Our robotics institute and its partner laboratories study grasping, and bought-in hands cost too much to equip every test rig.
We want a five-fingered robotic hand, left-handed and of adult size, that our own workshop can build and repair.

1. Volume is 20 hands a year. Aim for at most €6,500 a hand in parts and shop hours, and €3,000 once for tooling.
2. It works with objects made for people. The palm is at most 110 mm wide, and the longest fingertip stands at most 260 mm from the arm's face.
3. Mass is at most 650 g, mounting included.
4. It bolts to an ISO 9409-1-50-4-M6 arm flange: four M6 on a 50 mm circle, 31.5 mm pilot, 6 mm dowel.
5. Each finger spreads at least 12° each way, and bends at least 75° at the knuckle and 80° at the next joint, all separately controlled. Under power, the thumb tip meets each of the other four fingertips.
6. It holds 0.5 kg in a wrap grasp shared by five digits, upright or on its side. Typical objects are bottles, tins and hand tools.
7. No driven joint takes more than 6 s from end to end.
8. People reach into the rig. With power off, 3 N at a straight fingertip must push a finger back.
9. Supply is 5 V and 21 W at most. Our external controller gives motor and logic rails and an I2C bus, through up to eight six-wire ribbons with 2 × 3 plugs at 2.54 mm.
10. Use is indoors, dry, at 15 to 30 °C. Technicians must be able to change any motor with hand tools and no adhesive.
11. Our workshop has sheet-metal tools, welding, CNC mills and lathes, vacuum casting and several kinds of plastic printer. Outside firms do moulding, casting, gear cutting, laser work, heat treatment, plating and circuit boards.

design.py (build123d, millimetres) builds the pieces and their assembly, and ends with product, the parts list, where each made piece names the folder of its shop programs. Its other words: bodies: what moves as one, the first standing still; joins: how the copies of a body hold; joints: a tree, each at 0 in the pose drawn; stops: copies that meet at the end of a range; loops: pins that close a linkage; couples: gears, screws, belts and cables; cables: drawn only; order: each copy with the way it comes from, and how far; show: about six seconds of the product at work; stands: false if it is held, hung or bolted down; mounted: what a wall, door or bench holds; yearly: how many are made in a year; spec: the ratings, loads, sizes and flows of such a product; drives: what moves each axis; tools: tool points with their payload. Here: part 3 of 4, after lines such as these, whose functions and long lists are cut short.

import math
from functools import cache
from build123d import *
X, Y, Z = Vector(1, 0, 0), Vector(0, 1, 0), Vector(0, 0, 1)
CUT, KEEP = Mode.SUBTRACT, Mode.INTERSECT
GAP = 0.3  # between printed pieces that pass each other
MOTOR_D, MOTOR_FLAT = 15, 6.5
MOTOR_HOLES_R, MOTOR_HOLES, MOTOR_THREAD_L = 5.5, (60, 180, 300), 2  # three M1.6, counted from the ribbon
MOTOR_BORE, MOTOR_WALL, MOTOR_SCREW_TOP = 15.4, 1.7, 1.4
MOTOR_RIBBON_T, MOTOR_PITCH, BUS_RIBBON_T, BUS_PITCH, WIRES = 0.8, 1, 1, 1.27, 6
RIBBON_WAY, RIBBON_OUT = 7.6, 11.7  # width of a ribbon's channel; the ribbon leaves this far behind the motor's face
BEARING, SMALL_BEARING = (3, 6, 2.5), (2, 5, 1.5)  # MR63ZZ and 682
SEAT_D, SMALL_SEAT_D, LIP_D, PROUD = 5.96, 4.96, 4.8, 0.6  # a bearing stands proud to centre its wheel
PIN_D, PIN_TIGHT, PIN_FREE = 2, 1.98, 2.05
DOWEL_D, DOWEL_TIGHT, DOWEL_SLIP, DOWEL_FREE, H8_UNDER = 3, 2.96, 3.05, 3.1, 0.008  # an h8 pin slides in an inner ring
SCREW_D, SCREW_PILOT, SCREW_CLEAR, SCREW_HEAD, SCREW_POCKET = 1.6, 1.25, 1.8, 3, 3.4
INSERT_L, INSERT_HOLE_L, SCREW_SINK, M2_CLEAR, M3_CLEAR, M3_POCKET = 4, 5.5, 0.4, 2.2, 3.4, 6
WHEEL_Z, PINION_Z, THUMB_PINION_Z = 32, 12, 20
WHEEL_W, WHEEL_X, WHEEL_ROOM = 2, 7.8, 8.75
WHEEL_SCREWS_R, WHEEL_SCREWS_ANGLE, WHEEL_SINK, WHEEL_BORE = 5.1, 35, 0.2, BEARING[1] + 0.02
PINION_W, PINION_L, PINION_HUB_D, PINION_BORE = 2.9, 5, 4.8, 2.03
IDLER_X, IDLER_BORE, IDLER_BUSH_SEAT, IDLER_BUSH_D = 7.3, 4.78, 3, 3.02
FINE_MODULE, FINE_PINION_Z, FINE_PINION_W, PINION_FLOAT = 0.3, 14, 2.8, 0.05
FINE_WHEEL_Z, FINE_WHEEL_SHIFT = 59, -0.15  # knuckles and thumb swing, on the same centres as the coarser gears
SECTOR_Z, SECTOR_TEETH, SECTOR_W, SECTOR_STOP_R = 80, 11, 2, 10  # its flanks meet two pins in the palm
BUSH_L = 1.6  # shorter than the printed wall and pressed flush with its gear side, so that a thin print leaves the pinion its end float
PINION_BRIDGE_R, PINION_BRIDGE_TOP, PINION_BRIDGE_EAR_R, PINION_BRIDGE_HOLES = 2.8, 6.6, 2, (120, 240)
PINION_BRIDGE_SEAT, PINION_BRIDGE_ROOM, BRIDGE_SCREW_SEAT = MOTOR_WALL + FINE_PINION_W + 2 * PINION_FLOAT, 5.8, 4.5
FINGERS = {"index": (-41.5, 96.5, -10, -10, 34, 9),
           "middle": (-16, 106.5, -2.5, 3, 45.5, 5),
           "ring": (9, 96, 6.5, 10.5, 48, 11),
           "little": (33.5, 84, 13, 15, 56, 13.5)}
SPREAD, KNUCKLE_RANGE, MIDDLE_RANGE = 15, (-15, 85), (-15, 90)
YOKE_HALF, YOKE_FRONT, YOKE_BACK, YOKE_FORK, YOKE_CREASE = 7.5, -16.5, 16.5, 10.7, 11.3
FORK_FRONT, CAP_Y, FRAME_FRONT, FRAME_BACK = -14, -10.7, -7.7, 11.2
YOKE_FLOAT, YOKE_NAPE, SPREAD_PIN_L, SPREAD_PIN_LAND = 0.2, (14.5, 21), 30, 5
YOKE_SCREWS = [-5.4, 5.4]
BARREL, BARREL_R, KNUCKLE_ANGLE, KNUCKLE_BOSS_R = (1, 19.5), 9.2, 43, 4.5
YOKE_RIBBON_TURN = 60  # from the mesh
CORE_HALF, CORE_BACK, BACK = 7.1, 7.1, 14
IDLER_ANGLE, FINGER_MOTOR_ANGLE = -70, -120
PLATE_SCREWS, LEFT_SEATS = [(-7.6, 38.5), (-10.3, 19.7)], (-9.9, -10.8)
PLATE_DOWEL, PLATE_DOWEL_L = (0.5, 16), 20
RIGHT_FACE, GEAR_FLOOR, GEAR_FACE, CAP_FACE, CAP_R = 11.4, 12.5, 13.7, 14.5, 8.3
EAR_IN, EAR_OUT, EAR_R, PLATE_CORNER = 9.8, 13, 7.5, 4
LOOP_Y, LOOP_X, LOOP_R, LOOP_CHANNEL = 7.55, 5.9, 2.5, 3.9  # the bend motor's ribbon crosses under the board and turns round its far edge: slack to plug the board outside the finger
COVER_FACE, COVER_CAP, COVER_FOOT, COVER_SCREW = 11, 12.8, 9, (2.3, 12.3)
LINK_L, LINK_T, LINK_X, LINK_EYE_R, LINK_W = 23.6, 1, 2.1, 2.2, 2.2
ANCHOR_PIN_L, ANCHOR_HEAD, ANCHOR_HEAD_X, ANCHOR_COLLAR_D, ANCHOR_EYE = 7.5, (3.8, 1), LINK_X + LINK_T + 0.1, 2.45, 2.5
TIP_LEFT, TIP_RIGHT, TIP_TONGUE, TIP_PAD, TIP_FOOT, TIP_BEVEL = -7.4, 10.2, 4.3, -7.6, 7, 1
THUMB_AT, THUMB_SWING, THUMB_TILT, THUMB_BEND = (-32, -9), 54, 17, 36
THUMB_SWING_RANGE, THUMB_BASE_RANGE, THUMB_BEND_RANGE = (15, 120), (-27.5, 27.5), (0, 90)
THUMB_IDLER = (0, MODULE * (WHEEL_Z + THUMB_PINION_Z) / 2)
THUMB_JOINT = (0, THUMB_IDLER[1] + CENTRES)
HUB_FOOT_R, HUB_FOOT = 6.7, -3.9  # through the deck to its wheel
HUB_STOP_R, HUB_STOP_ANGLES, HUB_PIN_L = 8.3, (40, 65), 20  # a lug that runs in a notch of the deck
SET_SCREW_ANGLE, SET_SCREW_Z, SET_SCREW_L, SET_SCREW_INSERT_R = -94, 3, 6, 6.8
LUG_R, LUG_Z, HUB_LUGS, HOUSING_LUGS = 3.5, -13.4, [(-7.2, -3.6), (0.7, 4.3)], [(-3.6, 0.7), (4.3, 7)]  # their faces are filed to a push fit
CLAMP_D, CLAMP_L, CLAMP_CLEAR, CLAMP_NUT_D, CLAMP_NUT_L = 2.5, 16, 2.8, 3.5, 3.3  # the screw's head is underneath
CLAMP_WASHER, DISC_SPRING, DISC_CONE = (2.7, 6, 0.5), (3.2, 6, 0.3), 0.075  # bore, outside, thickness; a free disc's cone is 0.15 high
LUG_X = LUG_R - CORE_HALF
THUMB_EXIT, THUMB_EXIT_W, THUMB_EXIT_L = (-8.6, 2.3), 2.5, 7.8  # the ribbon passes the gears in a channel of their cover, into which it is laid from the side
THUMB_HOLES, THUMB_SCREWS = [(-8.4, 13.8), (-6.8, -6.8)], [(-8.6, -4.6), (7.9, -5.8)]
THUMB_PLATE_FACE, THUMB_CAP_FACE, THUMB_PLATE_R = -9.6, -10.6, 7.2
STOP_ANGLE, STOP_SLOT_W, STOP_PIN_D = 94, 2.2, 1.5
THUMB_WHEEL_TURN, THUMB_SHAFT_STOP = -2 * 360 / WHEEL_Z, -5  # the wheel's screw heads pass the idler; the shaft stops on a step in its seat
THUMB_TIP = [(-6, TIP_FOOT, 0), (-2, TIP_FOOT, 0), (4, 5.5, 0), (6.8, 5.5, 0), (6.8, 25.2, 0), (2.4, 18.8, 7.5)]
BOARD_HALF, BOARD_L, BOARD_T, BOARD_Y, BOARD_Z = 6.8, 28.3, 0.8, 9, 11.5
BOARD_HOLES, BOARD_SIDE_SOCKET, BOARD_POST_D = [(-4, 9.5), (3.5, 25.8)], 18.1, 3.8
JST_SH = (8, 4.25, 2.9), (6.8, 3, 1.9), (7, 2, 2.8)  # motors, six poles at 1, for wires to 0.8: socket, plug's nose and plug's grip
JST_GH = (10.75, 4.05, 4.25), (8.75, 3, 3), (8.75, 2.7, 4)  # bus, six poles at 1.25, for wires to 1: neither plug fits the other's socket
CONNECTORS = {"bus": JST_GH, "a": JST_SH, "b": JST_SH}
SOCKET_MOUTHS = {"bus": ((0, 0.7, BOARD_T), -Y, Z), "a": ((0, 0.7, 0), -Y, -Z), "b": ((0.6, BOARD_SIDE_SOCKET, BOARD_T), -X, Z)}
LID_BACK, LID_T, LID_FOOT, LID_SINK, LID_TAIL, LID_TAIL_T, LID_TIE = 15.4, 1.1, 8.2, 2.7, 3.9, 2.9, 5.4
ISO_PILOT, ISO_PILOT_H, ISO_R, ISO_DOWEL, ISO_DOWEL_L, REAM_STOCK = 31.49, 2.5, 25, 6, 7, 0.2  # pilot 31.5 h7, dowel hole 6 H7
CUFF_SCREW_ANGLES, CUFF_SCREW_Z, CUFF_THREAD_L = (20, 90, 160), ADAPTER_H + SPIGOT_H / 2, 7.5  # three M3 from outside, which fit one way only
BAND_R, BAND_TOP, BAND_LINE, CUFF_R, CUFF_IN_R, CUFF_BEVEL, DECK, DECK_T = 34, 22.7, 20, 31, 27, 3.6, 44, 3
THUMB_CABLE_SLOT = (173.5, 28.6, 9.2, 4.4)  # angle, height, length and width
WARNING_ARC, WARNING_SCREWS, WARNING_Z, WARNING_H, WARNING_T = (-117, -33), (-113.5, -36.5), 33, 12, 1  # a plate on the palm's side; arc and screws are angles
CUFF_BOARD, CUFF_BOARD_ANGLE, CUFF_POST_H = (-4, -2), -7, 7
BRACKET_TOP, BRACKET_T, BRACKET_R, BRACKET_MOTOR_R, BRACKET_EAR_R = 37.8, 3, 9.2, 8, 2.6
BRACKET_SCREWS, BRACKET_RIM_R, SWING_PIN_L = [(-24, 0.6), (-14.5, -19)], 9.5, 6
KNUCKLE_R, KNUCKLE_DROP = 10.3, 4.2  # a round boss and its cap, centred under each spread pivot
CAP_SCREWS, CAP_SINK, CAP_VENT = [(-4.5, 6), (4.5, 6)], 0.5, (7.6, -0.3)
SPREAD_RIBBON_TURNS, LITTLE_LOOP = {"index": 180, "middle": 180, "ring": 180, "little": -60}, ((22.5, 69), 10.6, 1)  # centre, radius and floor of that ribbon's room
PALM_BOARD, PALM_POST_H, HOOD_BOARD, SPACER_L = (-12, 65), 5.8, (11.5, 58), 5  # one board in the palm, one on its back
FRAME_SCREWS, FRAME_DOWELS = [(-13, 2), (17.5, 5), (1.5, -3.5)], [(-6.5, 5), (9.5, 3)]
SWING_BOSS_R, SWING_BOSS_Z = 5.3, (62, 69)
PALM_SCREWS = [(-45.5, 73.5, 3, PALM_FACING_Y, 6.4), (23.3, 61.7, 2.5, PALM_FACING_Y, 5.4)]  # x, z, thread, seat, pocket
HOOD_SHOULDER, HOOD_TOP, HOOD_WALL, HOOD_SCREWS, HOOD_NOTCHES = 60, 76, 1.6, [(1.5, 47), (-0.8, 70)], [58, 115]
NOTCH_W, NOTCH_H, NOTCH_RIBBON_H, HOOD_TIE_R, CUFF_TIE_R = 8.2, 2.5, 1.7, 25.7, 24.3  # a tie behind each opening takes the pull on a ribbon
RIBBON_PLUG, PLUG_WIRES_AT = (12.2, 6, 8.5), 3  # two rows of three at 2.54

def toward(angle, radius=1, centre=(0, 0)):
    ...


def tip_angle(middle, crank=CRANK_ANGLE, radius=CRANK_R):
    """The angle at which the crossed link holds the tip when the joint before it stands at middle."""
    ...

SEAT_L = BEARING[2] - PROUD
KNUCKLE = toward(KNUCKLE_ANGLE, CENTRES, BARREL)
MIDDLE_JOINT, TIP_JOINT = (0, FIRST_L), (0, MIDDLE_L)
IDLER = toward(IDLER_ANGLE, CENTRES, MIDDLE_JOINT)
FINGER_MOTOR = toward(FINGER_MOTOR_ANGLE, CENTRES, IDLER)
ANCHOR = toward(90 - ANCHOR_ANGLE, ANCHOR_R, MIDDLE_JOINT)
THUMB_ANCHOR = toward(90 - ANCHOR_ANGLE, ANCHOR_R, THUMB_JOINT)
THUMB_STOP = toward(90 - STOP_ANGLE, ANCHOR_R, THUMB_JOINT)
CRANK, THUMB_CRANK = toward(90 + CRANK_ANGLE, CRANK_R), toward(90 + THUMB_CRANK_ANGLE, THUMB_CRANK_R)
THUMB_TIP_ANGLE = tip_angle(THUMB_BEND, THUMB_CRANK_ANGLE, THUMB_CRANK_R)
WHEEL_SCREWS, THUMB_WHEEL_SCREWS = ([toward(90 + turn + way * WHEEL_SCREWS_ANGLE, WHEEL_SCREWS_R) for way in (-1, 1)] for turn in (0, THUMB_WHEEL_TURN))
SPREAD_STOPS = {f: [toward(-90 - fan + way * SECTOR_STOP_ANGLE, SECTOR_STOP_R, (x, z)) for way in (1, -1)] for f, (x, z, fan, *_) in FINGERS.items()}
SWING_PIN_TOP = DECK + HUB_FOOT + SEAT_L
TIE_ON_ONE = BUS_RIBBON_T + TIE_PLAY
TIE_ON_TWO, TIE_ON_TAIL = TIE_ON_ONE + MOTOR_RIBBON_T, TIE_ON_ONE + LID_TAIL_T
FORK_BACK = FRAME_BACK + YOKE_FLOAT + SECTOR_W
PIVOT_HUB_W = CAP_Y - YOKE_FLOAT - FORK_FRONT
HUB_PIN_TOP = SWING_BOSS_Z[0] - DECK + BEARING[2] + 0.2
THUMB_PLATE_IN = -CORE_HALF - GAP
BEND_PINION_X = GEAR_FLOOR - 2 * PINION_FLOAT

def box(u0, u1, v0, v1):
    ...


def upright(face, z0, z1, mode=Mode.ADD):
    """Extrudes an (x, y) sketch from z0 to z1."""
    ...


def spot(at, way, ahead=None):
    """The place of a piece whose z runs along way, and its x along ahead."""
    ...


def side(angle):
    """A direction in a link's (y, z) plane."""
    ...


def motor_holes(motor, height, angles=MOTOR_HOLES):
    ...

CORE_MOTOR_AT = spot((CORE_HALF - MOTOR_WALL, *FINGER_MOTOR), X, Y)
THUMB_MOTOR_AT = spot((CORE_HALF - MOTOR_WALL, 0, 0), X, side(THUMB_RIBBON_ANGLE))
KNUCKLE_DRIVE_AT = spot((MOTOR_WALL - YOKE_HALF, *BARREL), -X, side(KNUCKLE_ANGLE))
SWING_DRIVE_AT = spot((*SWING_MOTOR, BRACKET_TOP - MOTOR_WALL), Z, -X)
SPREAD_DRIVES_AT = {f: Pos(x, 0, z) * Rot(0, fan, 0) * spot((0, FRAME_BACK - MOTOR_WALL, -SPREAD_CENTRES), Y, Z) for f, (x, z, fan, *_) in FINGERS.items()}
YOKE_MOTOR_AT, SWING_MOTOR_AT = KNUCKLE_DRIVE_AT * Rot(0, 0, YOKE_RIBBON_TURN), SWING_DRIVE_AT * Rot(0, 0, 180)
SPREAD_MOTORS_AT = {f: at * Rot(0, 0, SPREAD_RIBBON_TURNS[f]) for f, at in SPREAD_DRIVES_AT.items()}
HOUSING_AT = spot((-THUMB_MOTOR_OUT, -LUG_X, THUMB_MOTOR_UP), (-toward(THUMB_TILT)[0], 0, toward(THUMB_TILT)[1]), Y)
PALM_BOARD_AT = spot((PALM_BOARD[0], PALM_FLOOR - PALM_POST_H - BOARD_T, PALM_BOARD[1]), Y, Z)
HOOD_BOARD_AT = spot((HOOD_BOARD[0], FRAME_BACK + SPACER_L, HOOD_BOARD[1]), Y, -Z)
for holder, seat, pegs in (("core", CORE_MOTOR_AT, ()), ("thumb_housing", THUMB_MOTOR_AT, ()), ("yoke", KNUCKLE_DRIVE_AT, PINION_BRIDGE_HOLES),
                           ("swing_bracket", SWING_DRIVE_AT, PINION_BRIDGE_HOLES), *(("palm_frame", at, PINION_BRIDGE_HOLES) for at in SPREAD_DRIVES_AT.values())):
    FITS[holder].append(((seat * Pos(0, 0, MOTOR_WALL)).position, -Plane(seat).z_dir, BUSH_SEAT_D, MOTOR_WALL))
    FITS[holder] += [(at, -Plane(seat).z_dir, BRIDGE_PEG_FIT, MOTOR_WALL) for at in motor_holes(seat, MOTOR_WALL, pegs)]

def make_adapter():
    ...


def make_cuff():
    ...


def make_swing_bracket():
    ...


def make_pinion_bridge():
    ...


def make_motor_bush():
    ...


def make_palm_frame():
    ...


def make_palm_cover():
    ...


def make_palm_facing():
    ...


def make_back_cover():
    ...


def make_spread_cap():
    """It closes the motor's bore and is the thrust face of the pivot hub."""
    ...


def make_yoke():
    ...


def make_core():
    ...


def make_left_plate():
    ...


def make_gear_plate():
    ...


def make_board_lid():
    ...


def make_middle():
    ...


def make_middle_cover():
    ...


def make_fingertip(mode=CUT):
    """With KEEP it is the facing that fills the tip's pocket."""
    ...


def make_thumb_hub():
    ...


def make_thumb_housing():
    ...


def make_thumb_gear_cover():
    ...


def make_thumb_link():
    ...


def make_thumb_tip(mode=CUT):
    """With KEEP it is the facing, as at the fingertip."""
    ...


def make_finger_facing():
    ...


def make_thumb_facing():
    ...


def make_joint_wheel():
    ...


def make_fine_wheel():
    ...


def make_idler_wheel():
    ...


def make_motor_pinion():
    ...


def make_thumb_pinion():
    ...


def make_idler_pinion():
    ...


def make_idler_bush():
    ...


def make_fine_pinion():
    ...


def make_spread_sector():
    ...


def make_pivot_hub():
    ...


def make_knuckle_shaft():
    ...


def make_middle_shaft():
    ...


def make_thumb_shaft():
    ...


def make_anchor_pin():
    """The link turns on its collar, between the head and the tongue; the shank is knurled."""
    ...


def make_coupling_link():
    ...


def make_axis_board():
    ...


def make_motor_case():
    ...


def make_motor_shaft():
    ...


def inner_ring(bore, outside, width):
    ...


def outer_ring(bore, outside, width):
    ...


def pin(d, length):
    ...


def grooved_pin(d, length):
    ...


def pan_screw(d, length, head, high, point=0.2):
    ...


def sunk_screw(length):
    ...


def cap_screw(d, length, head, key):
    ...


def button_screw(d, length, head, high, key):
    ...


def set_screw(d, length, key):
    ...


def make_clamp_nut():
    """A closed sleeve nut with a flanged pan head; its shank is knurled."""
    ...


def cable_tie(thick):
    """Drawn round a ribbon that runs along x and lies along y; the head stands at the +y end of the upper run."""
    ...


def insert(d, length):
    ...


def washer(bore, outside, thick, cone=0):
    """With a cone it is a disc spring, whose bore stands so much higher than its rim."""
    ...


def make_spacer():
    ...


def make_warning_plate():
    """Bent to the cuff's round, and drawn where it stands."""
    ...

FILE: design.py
def make_socket(connector):
    """Stands on z = 0 with its mouth at x = 0, facing +x."""
    (wide, long, high), (nose_w, nose_l, nose_h), _ = connector
    with BuildPart() as socket:
        upright(box(-long, 0, -wide / 2, wide / 2), 0, high)
        upright(box(-nose_l, 0, -nose_w / 2, nose_w / 2), (high - nose_h) / 2, (high + nose_h) / 2, CUT)
        upright(box(-nose_l, 0, 2, 3), 0.2, high / 2, CUT)  # keyway
    return socket.part


def make_board_plug(connector):
    socket, (nose_w, nose_l, nose_h), (wide, long, high) = connector
    middle = socket[2] / 2
    with BuildPart() as plug:
        upright(box(-nose_l, 0, -nose_w / 2 - 0.02, nose_w / 2 + 0.02), middle - nose_h / 2, middle + nose_h / 2)
        upright(box(-nose_l, 0, 2.1, 2.9), 0.25, middle)  # key
        upright(box(0, long, -wide / 2, wide / 2), middle - high / 2, middle + high / 2)
    return plug.part


def make_ribbon_plug():
    """Stands on its back, sockets up; the ribbon lies along x and enters along y. With the key at +y, pole 1 is at -x."""
    wide, thick, high = RIBBON_PLUG
    with BuildPart() as plug:
        upright(box(-wide / 2, wide / 2, -thick / 2, thick / 2), 0, high + 4)
        upright(box(-wide / 2 + 1.6, wide / 2 - 1.6, -thick, thick), PLUG_WIRES_AT - 0.6, PLUG_WIRES_AT + 0.6, CUT)  # between body and strain relief
        for way in (-1, 1):
            upright(box(way * wide / 2 - 0.6, way * wide / 2 + 0.6, -1.5, 1.5), 1, 6.5, CUT)  # latch groove
            upright(box(-wide, wide, way * thick / 2 - 0.3, way * thick / 2 + 0.3), 5, 5.6, CUT)
            upright(box(way * wide / 2 - 0.3, way * wide / 2 + 0.3, -thick, thick), 5, 5.6, CUT)  # seam between body and cap
            upright(box(*sorted((way * (wide / 2 - 0.6), way * (wide / 2 + 0.3))), -1.1, 1.1), 0, 5)  # the strain relief's latch
        upright(box(-1.8, 1.8, thick / 2, thick / 2 + 1), 6.5, high + 4)  # key
        for x in (-2.54, 0, 2.54):
            for y in (-1.27, 1.27):
                upright(box(x - 0.6, x + 0.6, y - 0.6, y + 0.6), high - 1, high + 4, CUT)
    return plug.part


# Where each copy stands, what it moves with, and when it goes in

places, bodies, joins, joints, stops, couples, loops, drives, tools, cables = {}, {"frame": []}, [], [], [], [], [], [], [], []
WORLD, STAND = Location(), Pos(0, 0, ISO_PILOT_H)  # heights count from the arm's flange; set down, the hand stands on its pilot
MOTORS = {112: ("Bend motor", 0.0198, 0.03, 270), 324: ("Slow motor", 0.03, 0.05, 90)}  # ratio: name, steady and peak N m, degrees a second
MESH_EFFICIENCY, PAYLOAD = 0.9, 0.5  # kg in a wrap grasp, shared by five digits


def point(frame, at=(0, 0, 0)):
    return [round(v, 4) for v in (frame * Pos(*at)).position]


def heading(frame, way):
    return [round(v, 6) for v in ((frame * Pos(*way)).position - frame.position).normalized()]

class Bench:
    """A list of assembly steps; a named one is a group that is built aside."""

    def __init__(self, name=None):
        self.name, self.steps = name, []

    def put(self, body, frame, piece, spots=(WORLD,), way=None, travel=30, join=None):
        """Places copies of a piece in a link's frame; they come in from way."""
        names = [copy(piece, body, frame * at) for at in spots]
        self.step(names, frame, way, travel)
        if join:
            joins.extend([name, *join] for name in names)
        return names[0] if len(names) == 1 else names

    def step(self, names, frame, way, travel=30):
        self.steps.append({"put": names, **({"from": heading(frame, way), "travel": travel} if way is not None else {})})

    def screws(self, body, frame, piece, seats, way, travel=25, join=None):
        return self.put(body, frame, piece, [spot(at, way) for at in seats], way, travel, join)

    def add(self, group, frame, way, travel=40):
        self.steps.append({"group": group.name, "steps": group.steps})
        self.step(["@" + group.name], frame, way, travel)

    def motor(self, ratio, body, holder, rotor, frame, at, ahead, screws=MOTOR_HOLES):
        """A gearmotor in its bush and on its screws; the flat of its shaft looks along ahead."""
        plane, name = Plane(at), MOTORS[ratio][0]
        self.put(body, frame, "Motor bush", [at * Pos(0, 0, MOTOR_WALL - BUSH_L)], plane.z_dir, 15, (holder, "press"))
        parts = [copy(name, body, frame * at), copy(name + " shaft", rotor, frame * spot(plane.origin, plane.z_dir, ahead))]
        self.step(parts, frame, -plane.z_dir, 35)
        self.screws(body, frame, "Motor screw", motor_holes(at, MOTOR_SCREW_TOP, screws), plane.z_dir, 15)
        return parts

    def slow_motor(self, body, holder, rotor, drive, ribbon_turn, tooth):
        return self.motor(324, body, holder, rotor, drive, Rot(0, 0, ribbon_turn), Vector(*toward(tooth)), [-ribbon_turn])

    def fine_pinion(self, body, rotor, drive, tooth):
        """The pinion slides on the motor's flat, and the bridge over it keeps it there."""
        gear = self.put(rotor, drive, "Fine pinion", [spot((0, 0, PINION_BRIDGE_SEAT - PINION_FLOAT), -Z, Vector(*toward(tooth)))], Z, 15)
        self.put(body, drive, "Pinion bridge", way=Z, travel=15)
        self.screws(body, drive, "Bridge screw", motor_holes(WORLD, BRIDGE_SCREW_SEAT, PINION_BRIDGE_HOLES), Z, 15)
        return gear

    def bearing(self, piece, housing, turning, frame, at, way, travel=10):
        """Both rings of a bearing; housing is the (body, copy) that it is pressed into."""
        rings = [copy(piece + " outer", housing[0], frame * at), copy(piece + " inner", turning, frame * at)]
        self.step(rings, frame, way, travel)
        joins.append([rings[0], housing[1], "press"])
        return rings[1]

    def joint_wheel(self, body, frame):
        wheel = self.put(body, frame, "Joint wheel", [spot((WHEEL_X, 0, 0), X, Z)], X)
        self.screws(body, frame, "Joint screw", [(WHEEL_X + WHEEL_W, *p) for p in WHEEL_SCREWS], X)
        return wheel

    def sunk_wheel_screws(self, body, frame, x):
        self.screws(body, frame, "Wheel screw", [(x + WHEEL_W - WHEEL_SINK, *p) for p in WHEEL_SCREWS], X)

    def tie(self, body, frame, piece, spots, join=None):
        """Cable ties, drawn tight round ribbons that are laid at this step."""
        self.put(body, frame, piece, spots, join=join)
        self.steps[-1]["in_place"] = "tied"


def copy(piece, body, place):
    places.setdefault(piece, []).append(STAND * place)
    bodies.setdefault(body, []).append(f"{piece}-{len(places[piece])}")
    return bodies[body][-1]


def hinge(name, on, moves, frame, at=(0, 0, 0), axis=X, limits=None, stands=0, **more):
    travel = {"range": [limit - stands for limit in limits]} if limits else {}
    joints.append({"name": name, "type": "hinge", "on": on, "moves": moves, "at": point(STAND * frame, at), "axis": heading(frame, axis), **travel, **more})


def stop(name, *pairs):
    """The two copies that meet at each end of a joint's range; one pair may do for both."""
    limits = next(joint["range"] for joint in joints if joint["name"] == name)
    stops.extend({"joint": name, "at": at, "between": list(pair)} for at, pair in zip(limits, (pairs[0], pairs[-1])))


def drive(joint, motor, ratio, *stages):
    _, steady, peak, speed = MOTORS[ratio]
    gain = math.prod(stages) * MESH_EFFICIENCY ** len(stages)
    drives.append({"joint": joint, "by": motor, "rated": round(steady * gain, 3), "peak": round(peak * gain, 3), "speed": round(speed / math.prod(stages)), "brake": False})


def meshing(tooth, teeth, line, mate_teeth):
    """The angle of a tooth of the gear that lies in the direction line from a gear with a tooth at the angle tooth."""
    return line + 180 + (line - tooth) * teeth / mate_teeth + 180 / mate_teeth


def fit_board(bench, name, body, frame, way):
    """An axis board with its sockets and plugs."""
    group = Bench(name)
    board = group.put(body, frame, "Axis board")
    for key, (mouth, out, up) in SOCKET_MOUTHS.items():
        kind = "Bus" if key == "bus" else "Board"
        socket = group.put(body, frame, f"{kind} socket", [spot(mouth, up, out)], up, 10, (board, "solder"))
        # The plug belongs to its ribbon; it is pushed in by hand once the ribbon is laid, and friction keeps it
        group.put(body, frame, f"{kind} plug", [spot(mouth, up, out)], out, 6, (socket, "press"))
    bench.add(group, frame, way, 35)


def fit_train(bench, digit, body, frame, carrier, motor_at, pinion_piece, pinion_z, idler, lines, bend):
    """The 112:1 motor, its pinion and the idler's pin; returns the idler, which goes in after the wheel, and its small pinion."""
    idler_tooth = meshing(90 + bend, WHEEL_Z, lines[0], PINION_Z)
    motor_tooth = meshing(idler_tooth, WHEEL_Z, lines[1], pinion_z)
    centre = tuple(motor_at.position)[1:]
    motor = bench.motor(112, body, carrier, f"{digit} bend rotor", frame, motor_at, side(motor_tooth))
    gear = bench.put(f"{digit} bend rotor", frame, pinion_piece, [spot((BEND_PINION_X, *centre), -X, side(motor_tooth))], X)
    bench.put(body, frame, "Idler pin", [spot((GEAR_FACE, *idler), -X)], X, join=(carrier, "press"))
    group = Bench(f"{digit} idler")
    small = group.put(f"{digit} idler", frame, "Idler pinion", [spot((IDLER_X, *idler), X, side(idler_tooth))])
    large = group.put(f"{digit} idler", frame, "Idler wheel", [spot((IDLER_X + PINION_W, *idler), X, side(idler_tooth))], X, 10, (small, "press"))
    group.put(f"{digit} idler", frame, "Idler bush", [spot((IDLER_X, *idler), X)], -X, 10, (small, "press"))
    hinge(f"{digit} idler", body, f"{digit} idler", frame, (0, *idler))
    hinge(f"{digit} bend rotor", body, f"{digit} bend rotor", frame, (0, *centre))
    couples.append({"follows": f"{digit} bend rotor", "drive": f"{digit} idler", "ratio": -WHEEL_Z / pinion_z, "between": [gear, large]})
    drive(f"{digit} middle", motor, 112, WHEEL_Z / PINION_Z, WHEEL_Z / pinion_z)
    return group, small


def hang_link(bench, digit, body, carrier, first, anchor, tip, crank):
    """The link goes on its headed pin, which is then pressed in to its collar; the next segment's cheek shuts the head in."""
    start, end = Vector(point(first, (LINK_X, *anchor))), Vector(point(tip, (LINK_X, *crank)))
    group = Bench(f"{digit} anchor")
    group.put(body, first, "Anchor pin", [spot((ANCHOR_HEAD_X, *anchor), -X)], join=(carrier, "press"))
    group.put(f"{digit} link", spot(start, heading(first, X), end - start), "Coupling link", way=-Z, travel=10)
    bench.add(group, first, X, 30)


def close_digit(bench, digit, first_body, first, anchor, second, segment_copy, tip, crank, reach):
    """The tip's pin and the cover over it, and the joints of link and tip."""
    body = f"{digit} second"
    bench.put(body, second, "Tip pin", [spot((WHEEL_X + 2.4, *TIP_JOINT), -X)], X, join=(segment_copy, "press"))
    bench.put(body, second, "Middle cover", way=X)
    bench.screws(body, second, "Short screw", [(COVER_FACE - SCREW_SINK, *COVER_SCREW)], X)
    hinge(f"{digit} tip", body, f"{digit} tip", tip)
    hinge(f"{digit} link", first_body, f"{digit} link", first, (LINK_X, *anchor))
    loops.append({"between": [f"{digit} link", f"{digit} tip"], "at": point(STAND * tip, (LINK_X, *crank)), "axis": heading(tip, X)})
    tools.append({"on": bodies[f"{digit} tip"][1], "at": point(STAND * tip, reach), "payload_kg": PAYLOAD / 5})  # on the facing


def finger_frames(finger):
    x, z, _, spread, knuckle, middle = FINGERS[finger]
    yoke = Pos(x, 0, z) * Rot(0, spread, 0)
    first = yoke * Pos(0, *KNUCKLE) * Rot(knuckle, 0, 0)
    second = first * Pos(0, *MIDDLE_JOINT) * Rot(middle, 0, 0)
    return yoke, first, second, second * Pos(0, *TIP_JOINT) * Rot(tip_angle(middle), 0, 0)


FINGER_BOARD_AT = spot((0, BOARD_Y, BOARD_Z), Y, -X)
CUFF_BOARD_AT = spot((*CUFF_BOARD, DECK - DECK_T - CUFF_POST_H), -Z, Vector(*toward(CUFF_BOARD_ANGLE + 90)))
HUB_AT = Pos(*THUMB_AT, DECK) * Rot(0, 0, THUMB_SWING)
HUB_FOOT_AT = HUB_AT * spot((0, 0, HUB_FOOT), -X, -Z)
THUMB_FIRST = HUB_AT * HOUSING_AT
FINE_RATIO = FINE_WHEEL_Z / FINE_PINION_Z


def build_finger(f):
    _, _, fan, spread, knuckle, middle = FINGERS[f]
    yoke, first, second, tip = finger_frames(f)
    fork, body, link_body, bench = f"{f} yoke", f"{f} first", f"{f} second", Bench(f"{f} finger")
    # A finger has its whole spread only when the others have made way; the controller keeps them apart
    aside = {f"{other} spread": v[2] + math.copysign(SPREAD, v[0] - FINGERS[f][0]) - v[3] for other, v in FINGERS.items() if other != f}
    hinge(f"{f} spread", "frame", fork, yoke, axis=Y, limits=(fan - SPREAD, fan + SPREAD), stands=spread, after=aside)
    hinge(f"{f} knuckle", fork, body, first, limits=KNUCKLE_RANGE, stands=knuckle)
    hinge(f"{f} middle", body, link_body, second, limits=MIDDLE_RANGE, stands=middle)

    core = bench.put(body, first, "Finger core")
    bench.put(body, first, "Plate dowel", [spot((-PLATE_DOWEL_L / 2, *PLATE_DOWEL), X)], X, join=(core, "press"))
    idler, small = fit_train(bench, f, body, first, core, CORE_MOTOR_AT, "Motor pinion", PINION_Z, IDLER, (IDLER_ANGLE, FINGER_MOTOR_ANGLE), middle)
    hang_link(bench, f, body, core, first, ANCHOR, tip, CRANK)
    segment_copy = bench.put(link_body, second, "Middle segment", way=Vector(0, -1, 0.6), travel=40)
    axle = bench.put(body, first, "Middle shaft", [spot((0, *MIDDLE_JOINT), X)], -X, join=(core, "press"))
    stop(f"{f} middle", (segment_copy, core))
    for x, way in ((-WHEEL_X, -X), (WHEEL_X - SEAT_L, X)):
        joins.append([bench.bearing("Bearing", (link_body, segment_copy), body, second, spot((x, 0, 0), X), way, 15), axle, "press"])
    wheel = bench.joint_wheel(link_body, second)
    couples.append({"follows": f"{f} idler", "drive": f"{f} middle", "ratio": -WHEEL_Z / PINION_Z, "between": [small, wheel]})
    pad = bench.put(f"{f} tip", tip, "Fingertip", way=Z)
    bench.put(f"{f} tip", tip, "Finger facing", way=-Y, travel=10, join=(pad, "press"))
    bench.put(f"{f} tip", tip, "Link pin", [spot((TIP_TONGUE - 0.2, *CRANK), -X)], X, join=(pad, "press"))
    close_digit(bench, f, body, first, ANCHOR, second, segment_copy, tip, CRANK, (0, TIP_PAD, 18))
    bench.add(idler, first, X)

    right = Bench(f"{f} gear plate")
    plate = right.put(body, first, "Gear plate")
    rings = [right.bearing("Bearing", (body, plate), fork, first, spot((EAR_IN - PROUD, 0, 0), X), -X)]
    bench.add(right, first, X)
    bench.screws(body, first, "Long screw", [(RIGHT_FACE, *p) for p in PLATE_SCREWS], X)

    left = Bench(f"{f} left plate")
    plate = left.put(body, first, "Left plate")
    rings.append(left.bearing("Bearing", (body, plate), fork, first, spot((PROUD - EAR_IN, 0, 0), -X), X))
    wheel = left.put(body, first, "Fine wheel", [spot((-EAR_IN, 0, 0), X, Z)], X)
    left.sunk_wheel_screws(body, first, -EAR_IN)

    base = Bench(f"{f} knuckle")
    yoke_copy = base.put(fork, yoke, "Yoke")
    base.bearing("Bearing", (fork, yoke_copy), "frame", yoke, spot((0, YOKE_BACK, 0), -Y), Y, 15)
    rotor, tooth = f"{f} knuckle rotor", KNUCKLE_ANGLE - meshing(90 + knuckle, FINE_WHEEL_Z, KNUCKLE_ANGLE + 180, FINE_PINION_Z)
    motor = base.slow_motor(fork, yoke_copy, rotor, yoke * KNUCKLE_DRIVE_AT, YOKE_RIBBON_TURN, tooth)
    axle = base.put(fork, yoke, "Knuckle shaft", [spot((0, *KNUCKLE), X)], X, join=(yoke_copy, "press"))
    joins.extend([ring, axle, "press"] for ring in rings)
    bench.add(base, first, -X)
    bench.add(left, first, -X)
    bench.screws(body, first, "Long screw", [(seat, *p) for p, seat in zip(PLATE_SCREWS, LEFT_SEATS)], -X)
    gear = bench.fine_pinion(fork, rotor, yoke * KNUCKLE_DRIVE_AT, tooth)
    hinge(rotor, fork, rotor, yoke, (0, *BARREL))
    couples.append({"follows": rotor, "drive": f"{f} knuckle", "ratio": -FINE_RATIO, "between": [gear, wheel]})
    drive(f"{f} knuckle", motor, 324, FINE_RATIO)
    stop(f"{f} knuckle", (core, yoke_copy))
    bench.put(fork, yoke, "Pivot hub", [spot((0, FORK_FRONT + PIVOT_HUB_W, 0), -Y, -Z)], -Z)
    bench.screws(fork, yoke, "Yoke screw", [(x, YOKE_FRONT, 0) for x in YOKE_SCREWS], -Y)
    sector = bench.put(fork, yoke, "Spread sector", [spot((0, FORK_BACK - SECTOR_W, 0), Y, -Z)], -Z)
    bench.screws(fork, yoke, "Yoke screw", [(x, YOKE_BACK, 0) for x in YOKE_SCREWS], Y)
    fit_board(bench, f"{f} board", body, first * FINGER_BOARD_AT, Z)
    lid = bench.put(body, first, "Board lid", way=Y)
    bench.screws(body, first, "Long screw", [(-u, LID_BACK - LID_SINK, BOARD_Z + v) for u, v in BOARD_HOLES], Y)
    bench.tie(body, first, "Finger tie", [spot((0, LID_BACK - TIE_ON_TAIL / 2, LID_TIE), -Y, Z)], (lid, "tie"))
    return bench, sector


def build_spread(palm, frame, f):
    """Motor, pinion, stop pins and cap of one finger's spread; returns the pinion and the pins."""
    x, z, fan, spread, *_ = FINGERS[f]
    rotor, at, boss = f"{f} spread rotor", SPREAD_DRIVES_AT[f], Pos(x, 0, z - KNUCKLE_DROP)
    tooth = meshing(180 + spread - fan, SECTOR_Z, 180, FINE_PINION_Z)
    pins = palm.screws("frame", WORLD, "Spread stop", [(u, FORK_BACK - 8, v) for u, v in SPREAD_STOPS[f]], Y, join=(frame, "press"))
    motor = palm.slow_motor("frame", frame, rotor, at, SPREAD_RIBBON_TURNS[f], tooth)
    gear = palm.fine_pinion("frame", rotor, at, tooth)
    palm.put("frame", boss, "Spread cap", way=-Y)
    palm.screws("frame", boss, "Cap screw", [(u, CAP_Y + CAP_SINK, v) for u, v in CAP_SCREWS], -Y)
    hinge(rotor, "frame", rotor, at, axis=Z)
    drive(f"{f} spread", motor, 324, SECTOR_Z / FINE_PINION_Z)
    return gear, pins


def build_thumb():
    first, body, bench = THUMB_FIRST, "thumb first", Bench("thumb")
    second = first * Pos(0, *THUMB_JOINT) * Rot(THUMB_BEND, 0, 0)
    tip = second * Pos(0, *TIP_JOINT) * Rot(THUMB_TIP_ANGLE, 0, 0)
    hinge("thumb swing", "frame", "thumb hub", HUB_AT, axis=Z, limits=THUMB_SWING_RANGE, stands=THUMB_SWING)
    # Set by hand and held by the clamp screw across its lugs; the range is what is used, not two stops
    hinge("thumb base", "thumb hub", body, first, (LUG_X, 0, LUG_Z), Y, THUMB_BASE_RANGE, holds_by=["Thumb hub-1", "Thumb housing-1"])
    hinge("thumb middle", body, "thumb second", second, limits=THUMB_BEND_RANGE, stands=THUMB_BEND)
    housing = bench.put(body, first, "Thumb housing")
    idler, small = fit_train(bench, "thumb", body, first, housing, THUMB_MOTOR_AT, "Thumb pinion", THUMB_PINION_Z, THUMB_IDLER, (-90, -90), THUMB_BEND)

    hang_link(bench, "thumb", body, housing, first, THUMB_ANCHOR, tip, THUMB_CRANK)
    outer = Bench("thumb link")
    segment_copy = outer.put("thumb second", second, "Thumb link")
    rings = [outer.bearing("Small bearing", ("thumb second", segment_copy), body, second, spot((THUMB_PLATE_IN, 0, 0), -X), X, 6)]
    bench.add(outer, second, Vector(0, 0.5, 1))
    axle = bench.put(body, first, "Thumb shaft", [spot((0, *THUMB_JOINT), X)], X, join=(housing, "press"))
    rings.append(bench.bearing("Bearing", ("thumb second", segment_copy), body, second, spot((WHEEL_X - SEAT_L, 0, 0), X), X, 15))
    joins.extend([ring, axle, "press"] for ring in rings)
    stop("thumb middle", (segment_copy, bench.put(body, first, "Stop pin", [spot((THUMB_PLATE_FACE, *THUMB_STOP), X)], -X, join=(housing, "press"))))
    wheel = bench.joint_wheel("thumb second", second * Rot(THUMB_WHEEL_TURN, 0, 0))
    couples.append({"follows": "thumb idler", "drive": "thumb middle", "ratio": -WHEEL_Z / PINION_Z, "between": [small, wheel]})
    pad = bench.put("thumb tip", tip, "Thumb tip", way=Z)
    bench.put("thumb tip", tip, "Thumb facing", way=-Y, travel=10, join=(pad, "press"))
    bench.put("thumb tip", tip, "Link pin", [spot((TIP_TONGUE - 0.2, *THUMB_CRANK), -X)], X, join=(pad, "press"))
    close_digit(bench, "thumb", body, first, THUMB_ANCHOR, second, segment_copy, tip, THUMB_CRANK, (0, THUMB_TIP[0][0], 17))
    bench.add(idler, first, X)
    bench.put(body, first, "Thumb gear cover", way=X)
    bench.screws(body, first, "Long screw", [(RIGHT_FACE, *p) for p in THUMB_SCREWS], X)

    hub = Bench("thumb hub")
    hub_copy = hub.put("thumb hub", HUB_AT, "Thumb hub")
    hub.bearing("Bearing", ("thumb hub", hub_copy), "frame", HUB_FOOT_AT, spot((-SEAT_L, 0, 0), X), X)
    hub.put("thumb hub", HUB_AT, "Dowel", [spot((0, 0, HUB_PIN_TOP), -Z)], Z, join=(hub_copy, "press"))
    for piece, radius, join in (("Insert M3", SET_SCREW_INSERT_R, (hub_copy, "press")), ("Set screw", (DOWEL_D - H8_UNDER) / 2 + SET_SCREW_L, None)):
        hub.screws("thumb hub", HUB_AT, piece, [(*toward(SET_SCREW_ANGLE, radius), SET_SCREW_Z)], Vector(*toward(SET_SCREW_ANGLE)), join=join)
    hub.screws("thumb hub", first, "Clamp nut", [(LUG_X, HUB_LUGS[0][0], LUG_Z)], -Y, join=(hub_copy, "press"))
    bench.add(hub, first, -Z)
    clamp, seat, thick = Bench("thumb clamp"), HOUSING_LUGS[1][1], DISC_SPRING[2]
    rims = seat + CLAMP_WASHER[2] + 2 * thick + DISC_CONE  # the two pairs of discs meet here, rim to rim
    clamp.put("thumb hub", first, "Clamp screw", [spot((LUG_X, rims + 2 * thick + DISC_CONE, LUG_Z), Y)])
    for y, way in ((rims + thick, Y), (rims, Y), (rims, -Y), (rims - thick, -Y)):
        clamp.put("thumb hub", first, "Disc spring", [spot((LUG_X, y, LUG_Z), way)], -Y, 20)
    clamp.put("thumb hub", first, "Clamp washer", [spot((LUG_X, seat, LUG_Z), Y)], -Y, 20)
    bench.add(clamp, first, Y, 25)
    return bench, hub_copy


def build_swing(hand):
    """The bracket with the hub's lower pin, the motor and both gears; the wheel is then screwed to the hub through it."""
    group, rotor = Bench("swing drive"), "thumb swing rotor"
    tooth = meshing(THUMB_SWING + 180, FINE_WHEEL_Z, 0, FINE_PINION_Z) - 180
    bracket = group.put("frame", WORLD, "Swing bracket")
    group.put("frame", WORLD, "Swing pin", [spot((*THUMB_AT, SWING_PIN_TOP), -Z)], Z, join=(bracket, "press"))
    motor = group.slow_motor("frame", bracket, rotor, SWING_DRIVE_AT, 180, tooth)
    wheel = group.put("thumb hub", HUB_FOOT_AT, "Fine wheel", [spot((0, 0, 0), X, Z)], -X)
    gear = group.fine_pinion("frame", rotor, SWING_DRIVE_AT, tooth)
    hand.add(group, WORLD, -Z)
    hand.screws("frame", WORLD, "Short screw", [(*p, BRACKET_TOP - BRACKET_T + SCREW_SINK) for p in BRACKET_SCREWS], -Z, 30)
    hand.sunk_wheel_screws("thumb hub", HUB_FOOT_AT, 0)
    hinge(rotor, "frame", rotor, SWING_DRIVE_AT, axis=Z)
    couples.append({"follows": rotor, "drive": "thumb swing", "ratio": -FINE_RATIO, "between": [gear, wheel]})
    drive("thumb swing", motor, 324, FINE_RATIO)


def build_hand():
    hand, palm = Bench(), Bench("palm")
    cuff = hand.put("frame", WORLD, "Cuff")
    hand.put("frame", WORLD, "Warning plate", way=Vector(*toward(sum(WARNING_ARC) / 2)))
    for angle in WARNING_SCREWS:
        hand.screws("frame", WORLD, "Board screw", [(*toward(angle, CUFF_R + WARNING_T), WARNING_Z)], Vector(*toward(angle)))
    thumb, hub = build_thumb()
    hand.add(thumb, WORLD, Z)
    stop("thumb swing", (hub, cuff))
    build_swing(hand)

    frame = palm.put("frame", WORLD, "Palm frame")
    # All inserts are knurled and melted in, not pressed cold
    palm.screws("frame", WORLD, "Insert M3", [(*p, DECK) for p in FRAME_SCREWS], -Z, join=(frame, "press"))
    for (x, z, *_), piece in zip(PALM_SCREWS, ("Insert M3", "Insert M2.5")):
        palm.screws("frame", WORLD, piece, [(x, FRAME_FRONT, z)], -Y, join=(frame, "press"))
    palm.put("frame", WORLD, "Frame dowel", [Pos(*p, DECK - DECK_T) for p in FRAME_DOWELS], -Z, join=(frame, "press"))
    palm.bearing("Bearing", ("frame", frame), "thumb hub", WORLD, Pos(*THUMB_AT, SWING_BOSS_Z[0]), -Z, 25)
    spreads = {f: build_spread(palm, frame, f) for f in FINGERS}
    fit_board(palm, "palm board", "frame", PALM_BOARD_AT, -Z)
    palm.screws("frame", PALM_BOARD_AT, "Board screw", [(*p, 0) for p in BOARD_HOLES], -Z)
    palm.put("frame", HOOD_BOARD_AT, "Board spacer", [Pos(*p, -SPACER_L) for p in BOARD_HOLES], Z)
    fit_board(palm, "hood board", "frame", HOOD_BOARD_AT, Z)
    palm.screws("frame", HOOD_BOARD_AT, "Plate screw", [(*p, BOARD_T) for p in BOARD_HOLES], Z)
    hand.add(palm, WORLD, Z, 70)
    hand.screws("frame", WORLD, "Frame screw", [(*p, DECK - DECK_T) for p in FRAME_SCREWS], -Z, 35)
    fit_board(hand, "thumb board", "frame", CUFF_BOARD_AT, Z)
    hand.screws("frame", CUFF_BOARD_AT, "Board screw", [(*p, BOARD_T) for p in BOARD_HOLES], Z, 30)
    angle, height, *_ = THUMB_CABLE_SLOT
    hand.tie("frame", WORLD, "Cuff tie", [spot((*toward(angle, CUFF_TIE_R), height), Vector(*toward(angle + 90)), Vector(*toward(angle)))])

    for f in FINGERS:
        yoke, (gear, pins), (finger, sector) = finger_frames(f)[0], spreads[f], build_finger(f)
        hand.add(finger, yoke, Z, 110)
        hand.screws("frame", yoke, "Spread pin", [(0, FORK_FRONT + YOKE_FLOAT + GAP, 0)], Y, 35, (frame, "press"))
        couples.append({"follows": f"{f} spread rotor", "drive": f"{f} spread", "ratio": -SECTOR_Z / FINE_PINION_Z, "between": [gear, sector]})
        stop(f"{f} spread", *((sector, pin_copy) for pin_copy in pins))
    front = Bench("palm cover")
    plate = front.put("frame", WORLD, "Palm cover")
    # All facings are glued as well as pressed in
    front.put("frame", WORLD, "Palm facing", way=-Y, travel=10, join=(plate, "press"))
    hand.add(front, WORLD, -Y, 25)
    for (x, z, _, seat, _), piece in zip(PALM_SCREWS, ("Palm screw", "Palm cap screw")):
        hand.screws("frame", WORLD, piece, [(x, seat, z)], -Y)
    hand.tie("frame", WORLD, "Palm tie", [spot((*toward(angle, HOOD_TIE_R), DECK + NOTCH_RIBBON_H), Z, Vector(*toward(angle))) for angle in HOOD_NOTCHES])
    hand.put("frame", WORLD, "Back cover", way=Y)
    hand.screws("frame", WORLD, "Cover screw", [(x, FRAME_BACK + 2, z) for x, z in HOOD_SCREWS], Y, 30)
    hand.put("frame", WORLD, "Adapter", way=-Z, travel=10)
    for angle in CUFF_SCREW_ANGLES:
        hand.screws("frame", WORLD, "Adapter screw", [(*toward(angle, CUFF_R), CUFF_SCREW_Z)], Vector(*toward(angle)))
    return hand


hand = build_hand()


# Cables: a station of a ribbon is its point, its heading and the way its width lies

CREAM, GREY_PVC, WHITE, RED = "#e4dcc3 plastic", "#c4bea8 plastic", "#f0ede2 plastic", "#b5483c plastic"


def on(body, frame, *stations):
    return [(body, Vector(point(frame, at)), *(Vector(heading(frame, way)) for way in ways)) for at, *ways in stations]


def motor_end(body, frame):
    return on(body, frame, ((MOTOR_FLAT, 0, -RIBBON_OUT), X, Y))


def board_end(body, frame, socket, leaving=False):
    (mouth, out, up), (shell, _, grip) = SOCKET_MOUTHS[socket], CONNECTORS[socket]
    return on(body, frame, (Vector(mouth) + out * grip[1] + up * shell[2] / 2, out if leaving else -out, Z.cross(out)))


def ribbon(d, pitch, finish, edge, stations):
    """Wires side by side; the first is the marked edge. Returns the way from the first wire to the last at the far end."""
    widths, before = [], None
    for _, _, way, wide in stations:
        width = (wide - way * wide.dot(way)).normalized() * pitch
        if widths and width.dot(widths[-1] - (before + way) * (widths[-1].dot(way) / (1 + before.dot(way)))) < 0:
            width = -width  # the lesser twist
        widths.append(width)
        before = way
    for wire in range(WIRES):
        through = [[body, point(STAND, at + width * (wire - (WIRES - 1) / 2)), heading(WORLD, way)] for (body, at, way, _), width in zip(stations, widths)]
        cables.append({"d": d, "finish": finish if wire else edge, "through": through})
    return widths[-1].normalized()


def motor_ribbon(*runs):
    ribbon(MOTOR_RIBBON_T, MOTOR_PITCH, WHITE, RED, sum(runs, []))


def bus_ribbon(finish, edge, *runs):
    """From a board to a plug that lies free; the plug's sockets look along heading x width, and its pole 1 takes the first wire."""
    *stations, (body, at, way, wide) = sum(runs, [])
    poles = ribbon(BUS_RIBBON_T, BUS_PITCH, finish, edge, [*stations, (body, at - way * RIBBON_PLUG[1] / 2, way, wide), (body, at, way, wide)])
    sockets = way.cross(wide).normalized()
    hand.put("frame", WORLD, "Ribbon plug", [spot(at - sockets * PLUG_WIRES_AT, sockets, poles)], sockets, 5)


def hairpin(start, way, aside, radius):
    """The stations of a half turn toward aside."""
    start, wide = Vector(start), way.cross(aside)
    return (start, way, wide), (start + (way + aside) * radius, aside, wide), (start + aside * 2 * radius, -way, wide)


def free(*stations):
    return on("frame", WORLD, *stations)


FREE_ENDS = {  # the fingers' ribbons hang behind the hand
    "index": (CREAM, [((-43, 25, 103), (0.1, 0, -1), X), ((-48, 25, 76), (-0.3, 0, -1), X), ((-52, 26, 50), (-0.1, 0.1, -1), (1, 0.4, 0)), ((-66.5, 39, 14.5), (-0.6, 0.2, -0.8), (0.2, 1, 0)),
                      ((-90.5, 43, -1.7), (-1, -0.2, 0), (-0.2, 1, 0)), ((-109, 36.5, -1.8), (-0.9, -0.4, 0), (-0.4, 0.9, 0)), ((-115, 34.5, 4.8), (-0.27, -0.12, 0.95), (-0.4, 0.9, 0))]),
    "middle": (GREY_PVC, [((-12, 27, 113), (0.2, 0.1, -1), X), ((2, 36, 76), (0.5, 0.3, -1), (1, 0, 0.5)), ((29, 49, 48.5), (0.8, 0.4, -0.6), (0.5, 0.2, 0.8)),
                          ((40, 55, 38), (0.7, 0.45, -0.55), (0.55, 0.15, 0.8))]),
    "ring": (GREY_PVC, [((13, 27, 104), (0, 0, -1), X), ((25, 28, 76), (0.35, 0.05, -1), X), ((30, 30, 56), (0, 0.05, -1), (1, 0.2, 0)), ((27, 31.5, 36), (-0.2, 0, -1), (1, 0.3, -0.2)),
                        ((24.5, 39, 30), (-0.3, 0.95, -0.1), (0.9, 0.25, -0.35))]),
    "little": (GREY_PVC, [((45, 25, 106), (0, 0.1, -1), (0.5, 1, 0)), ((42, 24, 86), (-0.2, -0.1, -1), (-1, 0.6, 0)), ((39, 21, 60), (0, -0.05, -1), (1, 0.3, 0)), ((43, 28, 15.5), (0.08, 0, -1), (1, 0.4, 0)),
                          ((42.5, 27.5, 1.5), -Z, (-0.87, -0.5, 0))]),
}


def wire_finger(f):
    yoke, first, *_ = finger_frames(f)
    body, board, out = f"{f} first", first * FINGER_BOARD_AT, side(KNUCKLE_ANGLE - YOKE_RIBBON_TURN)
    z = FINGER_MOTOR[1]
    motor_ribbon(motor_end(body, first * CORE_MOTOR_AT), on(body, first, ((LOOP_CHANNEL - CORE_HALF - 0.2, LOOP_Y, z), X, Z), *hairpin((LOOP_X, LOOP_Y, z), X, Y, LOOP_R)), board_end(body, board, "b"))
    motor_ribbon(motor_end(f"{f} yoke", yoke * YOKE_MOTOR_AT), on(f"{f} yoke", yoke, (point(YOKE_MOTOR_AT, (14.5, 0, -RIBBON_OUT)), out, X.cross(out)), ((0.5, 20, 20), (-0.6, 0.2, 0.8), (0.8, 0, 0.6))),
                 on(body, first, ((0, BOARD_Y - JST_SH[0][2] / 2, 3), Z, X)), board_end(body, board, "a"))
    finish, stations = FREE_ENDS[f]
    bus_ribbon(finish, RED, board_end(body, board, "bus", True), on(body, first, ((0, BOARD_Y + BOARD_T + JST_GH[0][2] / 2, LID_TAIL - 1), -Z, X)), free(*stations))

def wire_hand():
    spread = {f: motor_end("frame", at) for f, at in SPREAD_MOTORS_AT.items()}
    for f in FINGERS:
        wire_finger(f)
    # Where a motor's ribbon turns sideways or twists over, its wires are split apart
    motor_ribbon(spread["index"], free(((-32, -4.5, 71), (1, -0.25, -0.2), (0.3, 0.85, 0.4)), ((-21.5, -2, 69), (0.65, 0.55, -0.55), (0.75, -0.65, 0.25))), board_end("frame", PALM_BOARD_AT, "a"))
    motor_ribbon(spread["ring"], free(((6.1, -2.4, 69), -Z, (0.5, 0.85, 0)), ((6.1, -2.4, 62.5), -Z, (-0.5, 0.85, 0)), *hairpin((6.1, -2.1, 56), -Z, Y, 3.5)),
                 board_end("frame", PALM_BOARD_AT, "b"))
    motor_ribbon(spread["middle"], free(((-7.5, -2.6, 62), (0.15, 0, -1), X), ((-6.6, -2.6, 56), -Z, X), ((-6.6, 1.4, 52), Y, X), ((-6.6, 10.9, 52), Y, X), ((-6.6, 13.4, 54.5), Z, X),
                                        *hairpin((-6.6, 13.4, 63.6), Z, Y, LOOP_R)), board_end("frame", HOOD_BOARD_AT, "b"))
    motor_ribbon(spread["little"], free(((22, -2.1, 76.1), -X, Z), ((16.8, -2.1, 71), -Z, X), ((16, -3.5, 62), (0, -0.1, -1), X), ((16.5, 0, 55.5), (0.15, 1, -0.3), (0.85, 0, 0.55)),
                                        ((17.5, 11.75, 58), Y, Z), ((14.5, 14.75, 58), -X, Z)), board_end("frame", HOOD_BOARD_AT, "a"))
    motor_ribbon(motor_end("frame", SWING_MOTOR_AT), free(((-7.5, -10.3, 26.4), (1, -0.3, 0.45), (-0.2, 0.55, 0.8)), ((-0.5, -12.6, 29.8), (1, -0.3, 0.45), (-0.5, -0.4, 0.8))),
                 on("frame", CUFF_BOARD_AT, ((-10.5, BOARD_SIDE_SOCKET - 6, 2.25), Y, X), ((-4.5, BOARD_SIDE_SOCKET, 2.25), X, Y)), board_end("frame", CUFF_BOARD_AT, "b"))

    def slot(radius, aside, way):
        angle, height, *_ = THUMB_CABLE_SLOT
        return Vector(*toward(angle + 90, aside, toward(angle, radius)), height), Vector(*toward(angle)) * way, Z

    inner, outer, (exit_y, exit_z) = CUFF_TIE_R - 2, CUFF_R + 1, THUMB_EXIT
    motor_ribbon(motor_end("thumb first", THUMB_FIRST * THUMB_MOTOR_AT),
                 on("thumb first", THUMB_FIRST, ((-2.2, -5.4, 8.8), (1, -0.25, 0), -side(40)), ((5.5, exit_y, exit_z), X, -Z), ((GEAR_FACE + 0.5, exit_y, exit_z), X, -Z), ((22, exit_y + 6, exit_z), (0.5, 1, 0), -Z)),
                 free(((-66, 5, 46), (0.2, 1, -0.9), (0.4, 0.6, 0.8)), ((-53, 9, 31), (1, -0.2, -0.4), (0.4, 0, 1)), slot(outer, BUS_RIBBON_T / 2, -1), slot(inner, BUS_RIBBON_T / 2, -1),
                      ((-13.5, -1, 32.4), (1, -0.25, 0.5), (-0.1, 0.7, 0.6))), board_end("frame", CUFF_BOARD_AT, "a"))

    bus_ribbon(CREAM, CREAM, board_end("frame", CUFF_BOARD_AT, "bus", True),
               free(((-14, 1.2, 29.6), (-1, 0.25, -0.2), (0, 0.7, 0.7)), slot(inner, -MOTOR_RIBBON_T / 2, 1), slot(outer, -MOTOR_RIBBON_T / 2, 1), ((-41.5, 12, 22), (-0.2, 0.3, -1), (-0.7, 0.7, 0.2)), ((-47.5, 21, 7.5), (-0.3, -0.1, -1), (-0.3, 1, 0)),
                    ((-58.5, 14, -1.7), (-0.8, -0.6, 0), (-0.6, 0.8, 0)), ((-66, 4, 10.5), (0, -0.2, 1), (-0.7, 0.7, 0)), ((-73.5, -14.5, 30), (-0.6, -0.8, 0.1), (-0.8, 0.6, 0)),
                    ((-87.5, -40.5, 24), (-0.35, -0.9, -0.25), (-0.9, 0.35, 0.2)), ((-96.5, -79, 17), (-0.15, -0.95, -0.35), (-0.95, 0.15, 0.2)), ((-97.5, -100, 0.5), -Z, (-0.66, 0.75, 0))))

    def notch(k, radius):
        return Vector(*toward(HOOD_NOTCHES[k], radius), DECK + NOTCH_RIBBON_H), Vector(*toward(HOOD_NOTCHES[k])), Vector(*toward(HOOD_NOTCHES[k] - 90))

    bus_ribbon(GREY_PVC, RED, board_end("frame", HOOD_BOARD_AT, "bus", True),
               free(((20, 15, 53.5), (-0.2, -0.85, -0.45), (1, -0.1, -0.15)), ((12, 13.3, 48.7), (-0.35, 0.45, -0.8), (0.95, 0.1, -0.35)),
                    notch(0, HOOD_TIE_R - 1.5), notch(0, CUFF_R + 3), ((23, 62, 40), (0.05, 1, -0.4), X), ((21.5, 109, 12.5), (0, 0.8, -1), X), ((21.5, 113, 0.5), -Z, -X)))
    bus_ribbon(CREAM, CREAM, board_end("frame", PALM_BOARD_AT, "bus", True),
               free(((-18, 9.2, PALM_BOARD[1]), Y, Z), ((-18, 14.5, PALM_BOARD[1]), Y, Z), ((-14.5, 21.3, 61.5), (0.45, 0.3, -0.8), (0.8, 0.2, 0.55)),
                    ((-10.8, 21.8, 53.5), (0.33, -0.3, -0.9), (0.93, 0.2, 0.28)), ((-8.9, 19.2, 48.7), (0.05, -0.1, -1), (0.9, 0.42, 0)), notch(1, HOOD_TIE_R - 1.5), notch(1, CUFF_R + 3),
                    ((-30, 36, 47), (-1, -0.2, 0), (-0.2, 0.8, 0.6)), ((-48, 22, 47), (-1, -0.4, -0.1), (-0.3, 1, 0)),
                    ((-61.5, 16, 33), (0, -0.6, -1), (-0.6, 0.8, 0)), ((-56.5, -5, 19), (-0.25, -0.75, -0.7), (-0.9, 0.4, 0)), ((-72, -14.5, 3.5), (-0.6, -0.7, -0.3), (-0.75, 0.65, 0.2)),
                    ((-92.5, -31, -1.7), (-0.85, -0.5, 0), (-0.5, 0.85, 0)), ((-121, -39, -1.3), (-1, -0.1, 0.05), (-0.1, 1, 0)), ((-132, -36.5, 6.5), (-0.15, 0, 1), (-0.4, 0.9, 0))))


wire_hand()


def copies(piece, shape):
    return [place * shape for place in places[piece]]


if __name__ == "__main__":
    assembly = Compound(children=[
        *copies("Adapter", make_adapter()),  # Adapter
        *copies("Cuff", make_cuff()),  # Cuff
        *copies("Swing bracket", make_swing_bracket()),  # Swing bracket
        *copies("Pinion bridge", make_pinion_bridge()),  # Pinion bridge
        *copies("Motor bush", make_motor_bush()),  # Motor bush
        *copies("Palm frame", make_palm_frame()),  # Palm frame
        *copies("Palm cover", make_palm_cover()),  # Palm cover
        *copies("Back cover", make_back_cover()),  # Back cover
        *copies("Spread cap", make_spread_cap()),  # Spread cap
        *copies("Yoke", make_yoke()),  # Yoke
        *copies("Finger core", make_core()),  # Finger core
        *copies("Left plate", make_left_plate()),  # Left plate
        *copies("Gear plate", make_gear_plate()),  # Gear plate
        *copies("Board lid", make_board_lid()),  # Board lid
        *copies("Middle segment", make_middle()),  # Middle segment
        *copies("Middle cover", make_middle_cover()),  # Middle cover
        *copies("Fingertip", make_fingertip()),  # Fingertip
        *copies("Thumb hub", make_thumb_hub()),  # Thumb hub
        *copies("Thumb housing", make_thumb_housing()),  # Thumb housing
        *copies("Thumb gear cover", make_thumb_gear_cover()),  # Thumb gear cover
        *copies("Thumb link", make_thumb_link()),  # Thumb link
        *copies("Thumb tip", make_thumb_tip()),  # Thumb tip
        *copies("Palm facing", make_palm_facing()),  # Palm facing
        *copies("Finger facing", make_finger_facing()),  # Finger facing
        *copies("Thumb facing", make_thumb_facing()),  # Thumb facing
        *copies("Joint wheel", make_joint_wheel()),  # Joint wheel
        *copies("Fine wheel", make_fine_wheel()),  # Fine wheel
        *copies("Idler wheel", make_idler_wheel()),  # Idler wheel
        *copies("Motor pinion", make_motor_pinion()),  # Motor pinion
        *copies("Thumb pinion", make_thumb_pinion()),  # Thumb pinion
        *copies("Idler pinion", make_idler_pinion()),  # Idler pinion
        *copies("Idler bush", make_idler_bush()),  # Idler bush
        *copies("Fine pinion", make_fine_pinion()),  # Fine pinion
        *copies("Spread sector", make_spread_sector()),  # Spread sector
        *copies("Pivot hub", make_pivot_hub()),  # Pivot hub
        *copies("Knuckle shaft", make_knuckle_shaft()),  # Knuckle shaft
        *copies("Middle shaft", make_middle_shaft()),  # Middle shaft
        *copies("Thumb shaft", make_thumb_shaft()),  # Thumb shaft
        *copies("Coupling link", make_coupling_link()),  # Coupling link
        *copies("Axis board", make_axis_board()),  # Axis board
        *copies("Bend motor", make_motor_case()),  # Bend motor
        *copies("Bend motor shaft", make_motor_shaft()),  # Bend motor shaft
        *copies("Slow motor", make_motor_case()),  # Slow motor
        *copies("Slow motor shaft", make_motor_shaft()),  # Slow motor shaft
        *copies("Bearing outer", outer_ring(*BEARING)),  # Bearing outer
        *copies("Bearing inner", inner_ring(*BEARING)),  # Bearing inner
        *copies("Small bearing outer", outer_ring(*SMALL_BEARING)),  # Small bearing outer
        *copies("Small bearing inner", inner_ring(*SMALL_BEARING)),  # Small bearing inner
        *copies("Link pin", pin(PIN_D, 8)),  # Link pin
        *copies("Tip pin", pin(PIN_D, 18)),  # Tip pin
        *copies("Plate dowel", pin(PIN_D, PLATE_DOWEL_L)),  # Plate dowel
        *copies("Spread stop", pin(PIN_D, 8)),  # Spread stop
        *copies("Dowel", pin(DOWEL_D - H8_UNDER, HUB_PIN_L)),  # Dowel
        *copies("Swing pin", pin(DOWEL_D - H8_UNDER, SWING_PIN_L)),  # Swing pin
        *copies("Spread pin", pin(DOWEL_D - H8_UNDER, SPREAD_PIN_L)),  # Spread pin
        *copies("Anchor pin", make_anchor_pin()),  # Anchor pin
        *copies("Idler pin", grooved_pin(PIN_D, 14)),  # Idler pin
        *copies("Stop pin", grooved_pin(STOP_PIN_D, 8)),  # Stop pin
        *copies("Frame dowel", grooved_pin(DOWEL_D, 8)),  # Frame dowel
        *copies("Motor screw", sunk_screw(3)),  # Motor screw
        *copies("Wheel screw", sunk_screw(5)),  # Wheel screw
        *copies("Cap screw", sunk_screw(6)),  # Cap screw
        *copies("Bridge screw", pan_screw(SCREW_D, 6, 3.2, 1.3)),  # Bridge screw
        *copies("Joint screw", pan_screw(SCREW_D, 5, SCREW_HEAD, 1.3, 0.5)),  # Joint screw
        *copies("Board screw", pan_screw(SCREW_D, 5, SCREW_HEAD, 1.3, 0.5)),  # Board screw
        *copies("Short screw", pan_screw(SCREW_D, 6, SCREW_HEAD, 1.3, 0.5)),  # Short screw
        *copies("Long screw", pan_screw(SCREW_D, 8, SCREW_HEAD, 1.3, 0.5)),  # Long screw
        *copies("Plate screw", pan_screw(SCREW_D, 10, SCREW_HEAD, 1.3, 0.5)),  # Plate screw
        *copies("Cover screw", pan_screw(2.2, 6.5, 4.2, 1.8, 0.7)),  # Cover screw
        *copies("Yoke screw", pan_screw(2, 5, 4, 1.6)),  # Yoke screw
        *copies("Clamp screw", button_screw(CLAMP_D, CLAMP_L, 4.7, 1.4, 1.5)),  # Clamp screw
        *copies("Clamp nut", make_clamp_nut()),  # Clamp nut
        *copies("Clamp washer", washer(*CLAMP_WASHER)),  # Clamp washer
        *copies("Disc spring", washer(*DISC_SPRING, DISC_CONE)),  # Disc spring
        *copies("Set screw", set_screw(3, SET_SCREW_L, 1.5)),  # Set screw
        *copies("Palm screw", pan_screw(3, 10, 5.6, 2.4)),  # Palm screw
        *copies("Palm cap screw", cap_screw(2.5, 10, 4.5, 2)),  # Palm cap screw
        *copies("Frame screw", cap_screw(3, 8, 5.5, 2.5)),  # Frame screw
        *copies("Adapter screw", cap_screw(3, 10, 5.5, 2.5)),  # Adapter screw
        *copies("Board spacer", make_spacer()),  # Board spacer
        *copies("Warning plate", make_warning_plate()),  # Warning plate
        *copies("Finger tie", cable_tie(TIE_ON_TAIL)),  # Finger tie
        *copies("Cuff tie", cable_tie(TIE_ON_TWO)),  # Cuff tie
        *copies("Palm tie", cable_tie(TIE_ON_ONE)),  # Palm tie
        *copies("Insert M2.5", insert(2.5, INSERT_L)),  # Insert M2.5
        *copies("Insert M3", insert(3, INSERT_L)),  # Insert M3
        *copies("Board socket", make_socket(JST_SH)),  # Board socket
        *copies("Board plug", make_board_plug(JST_SH)),  # Board plug
        *copies("Bus socket", make_socket(JST_GH)),  # Bus socket
        *copies("Bus plug", make_board_plug(JST_GH)),  # Bus plug
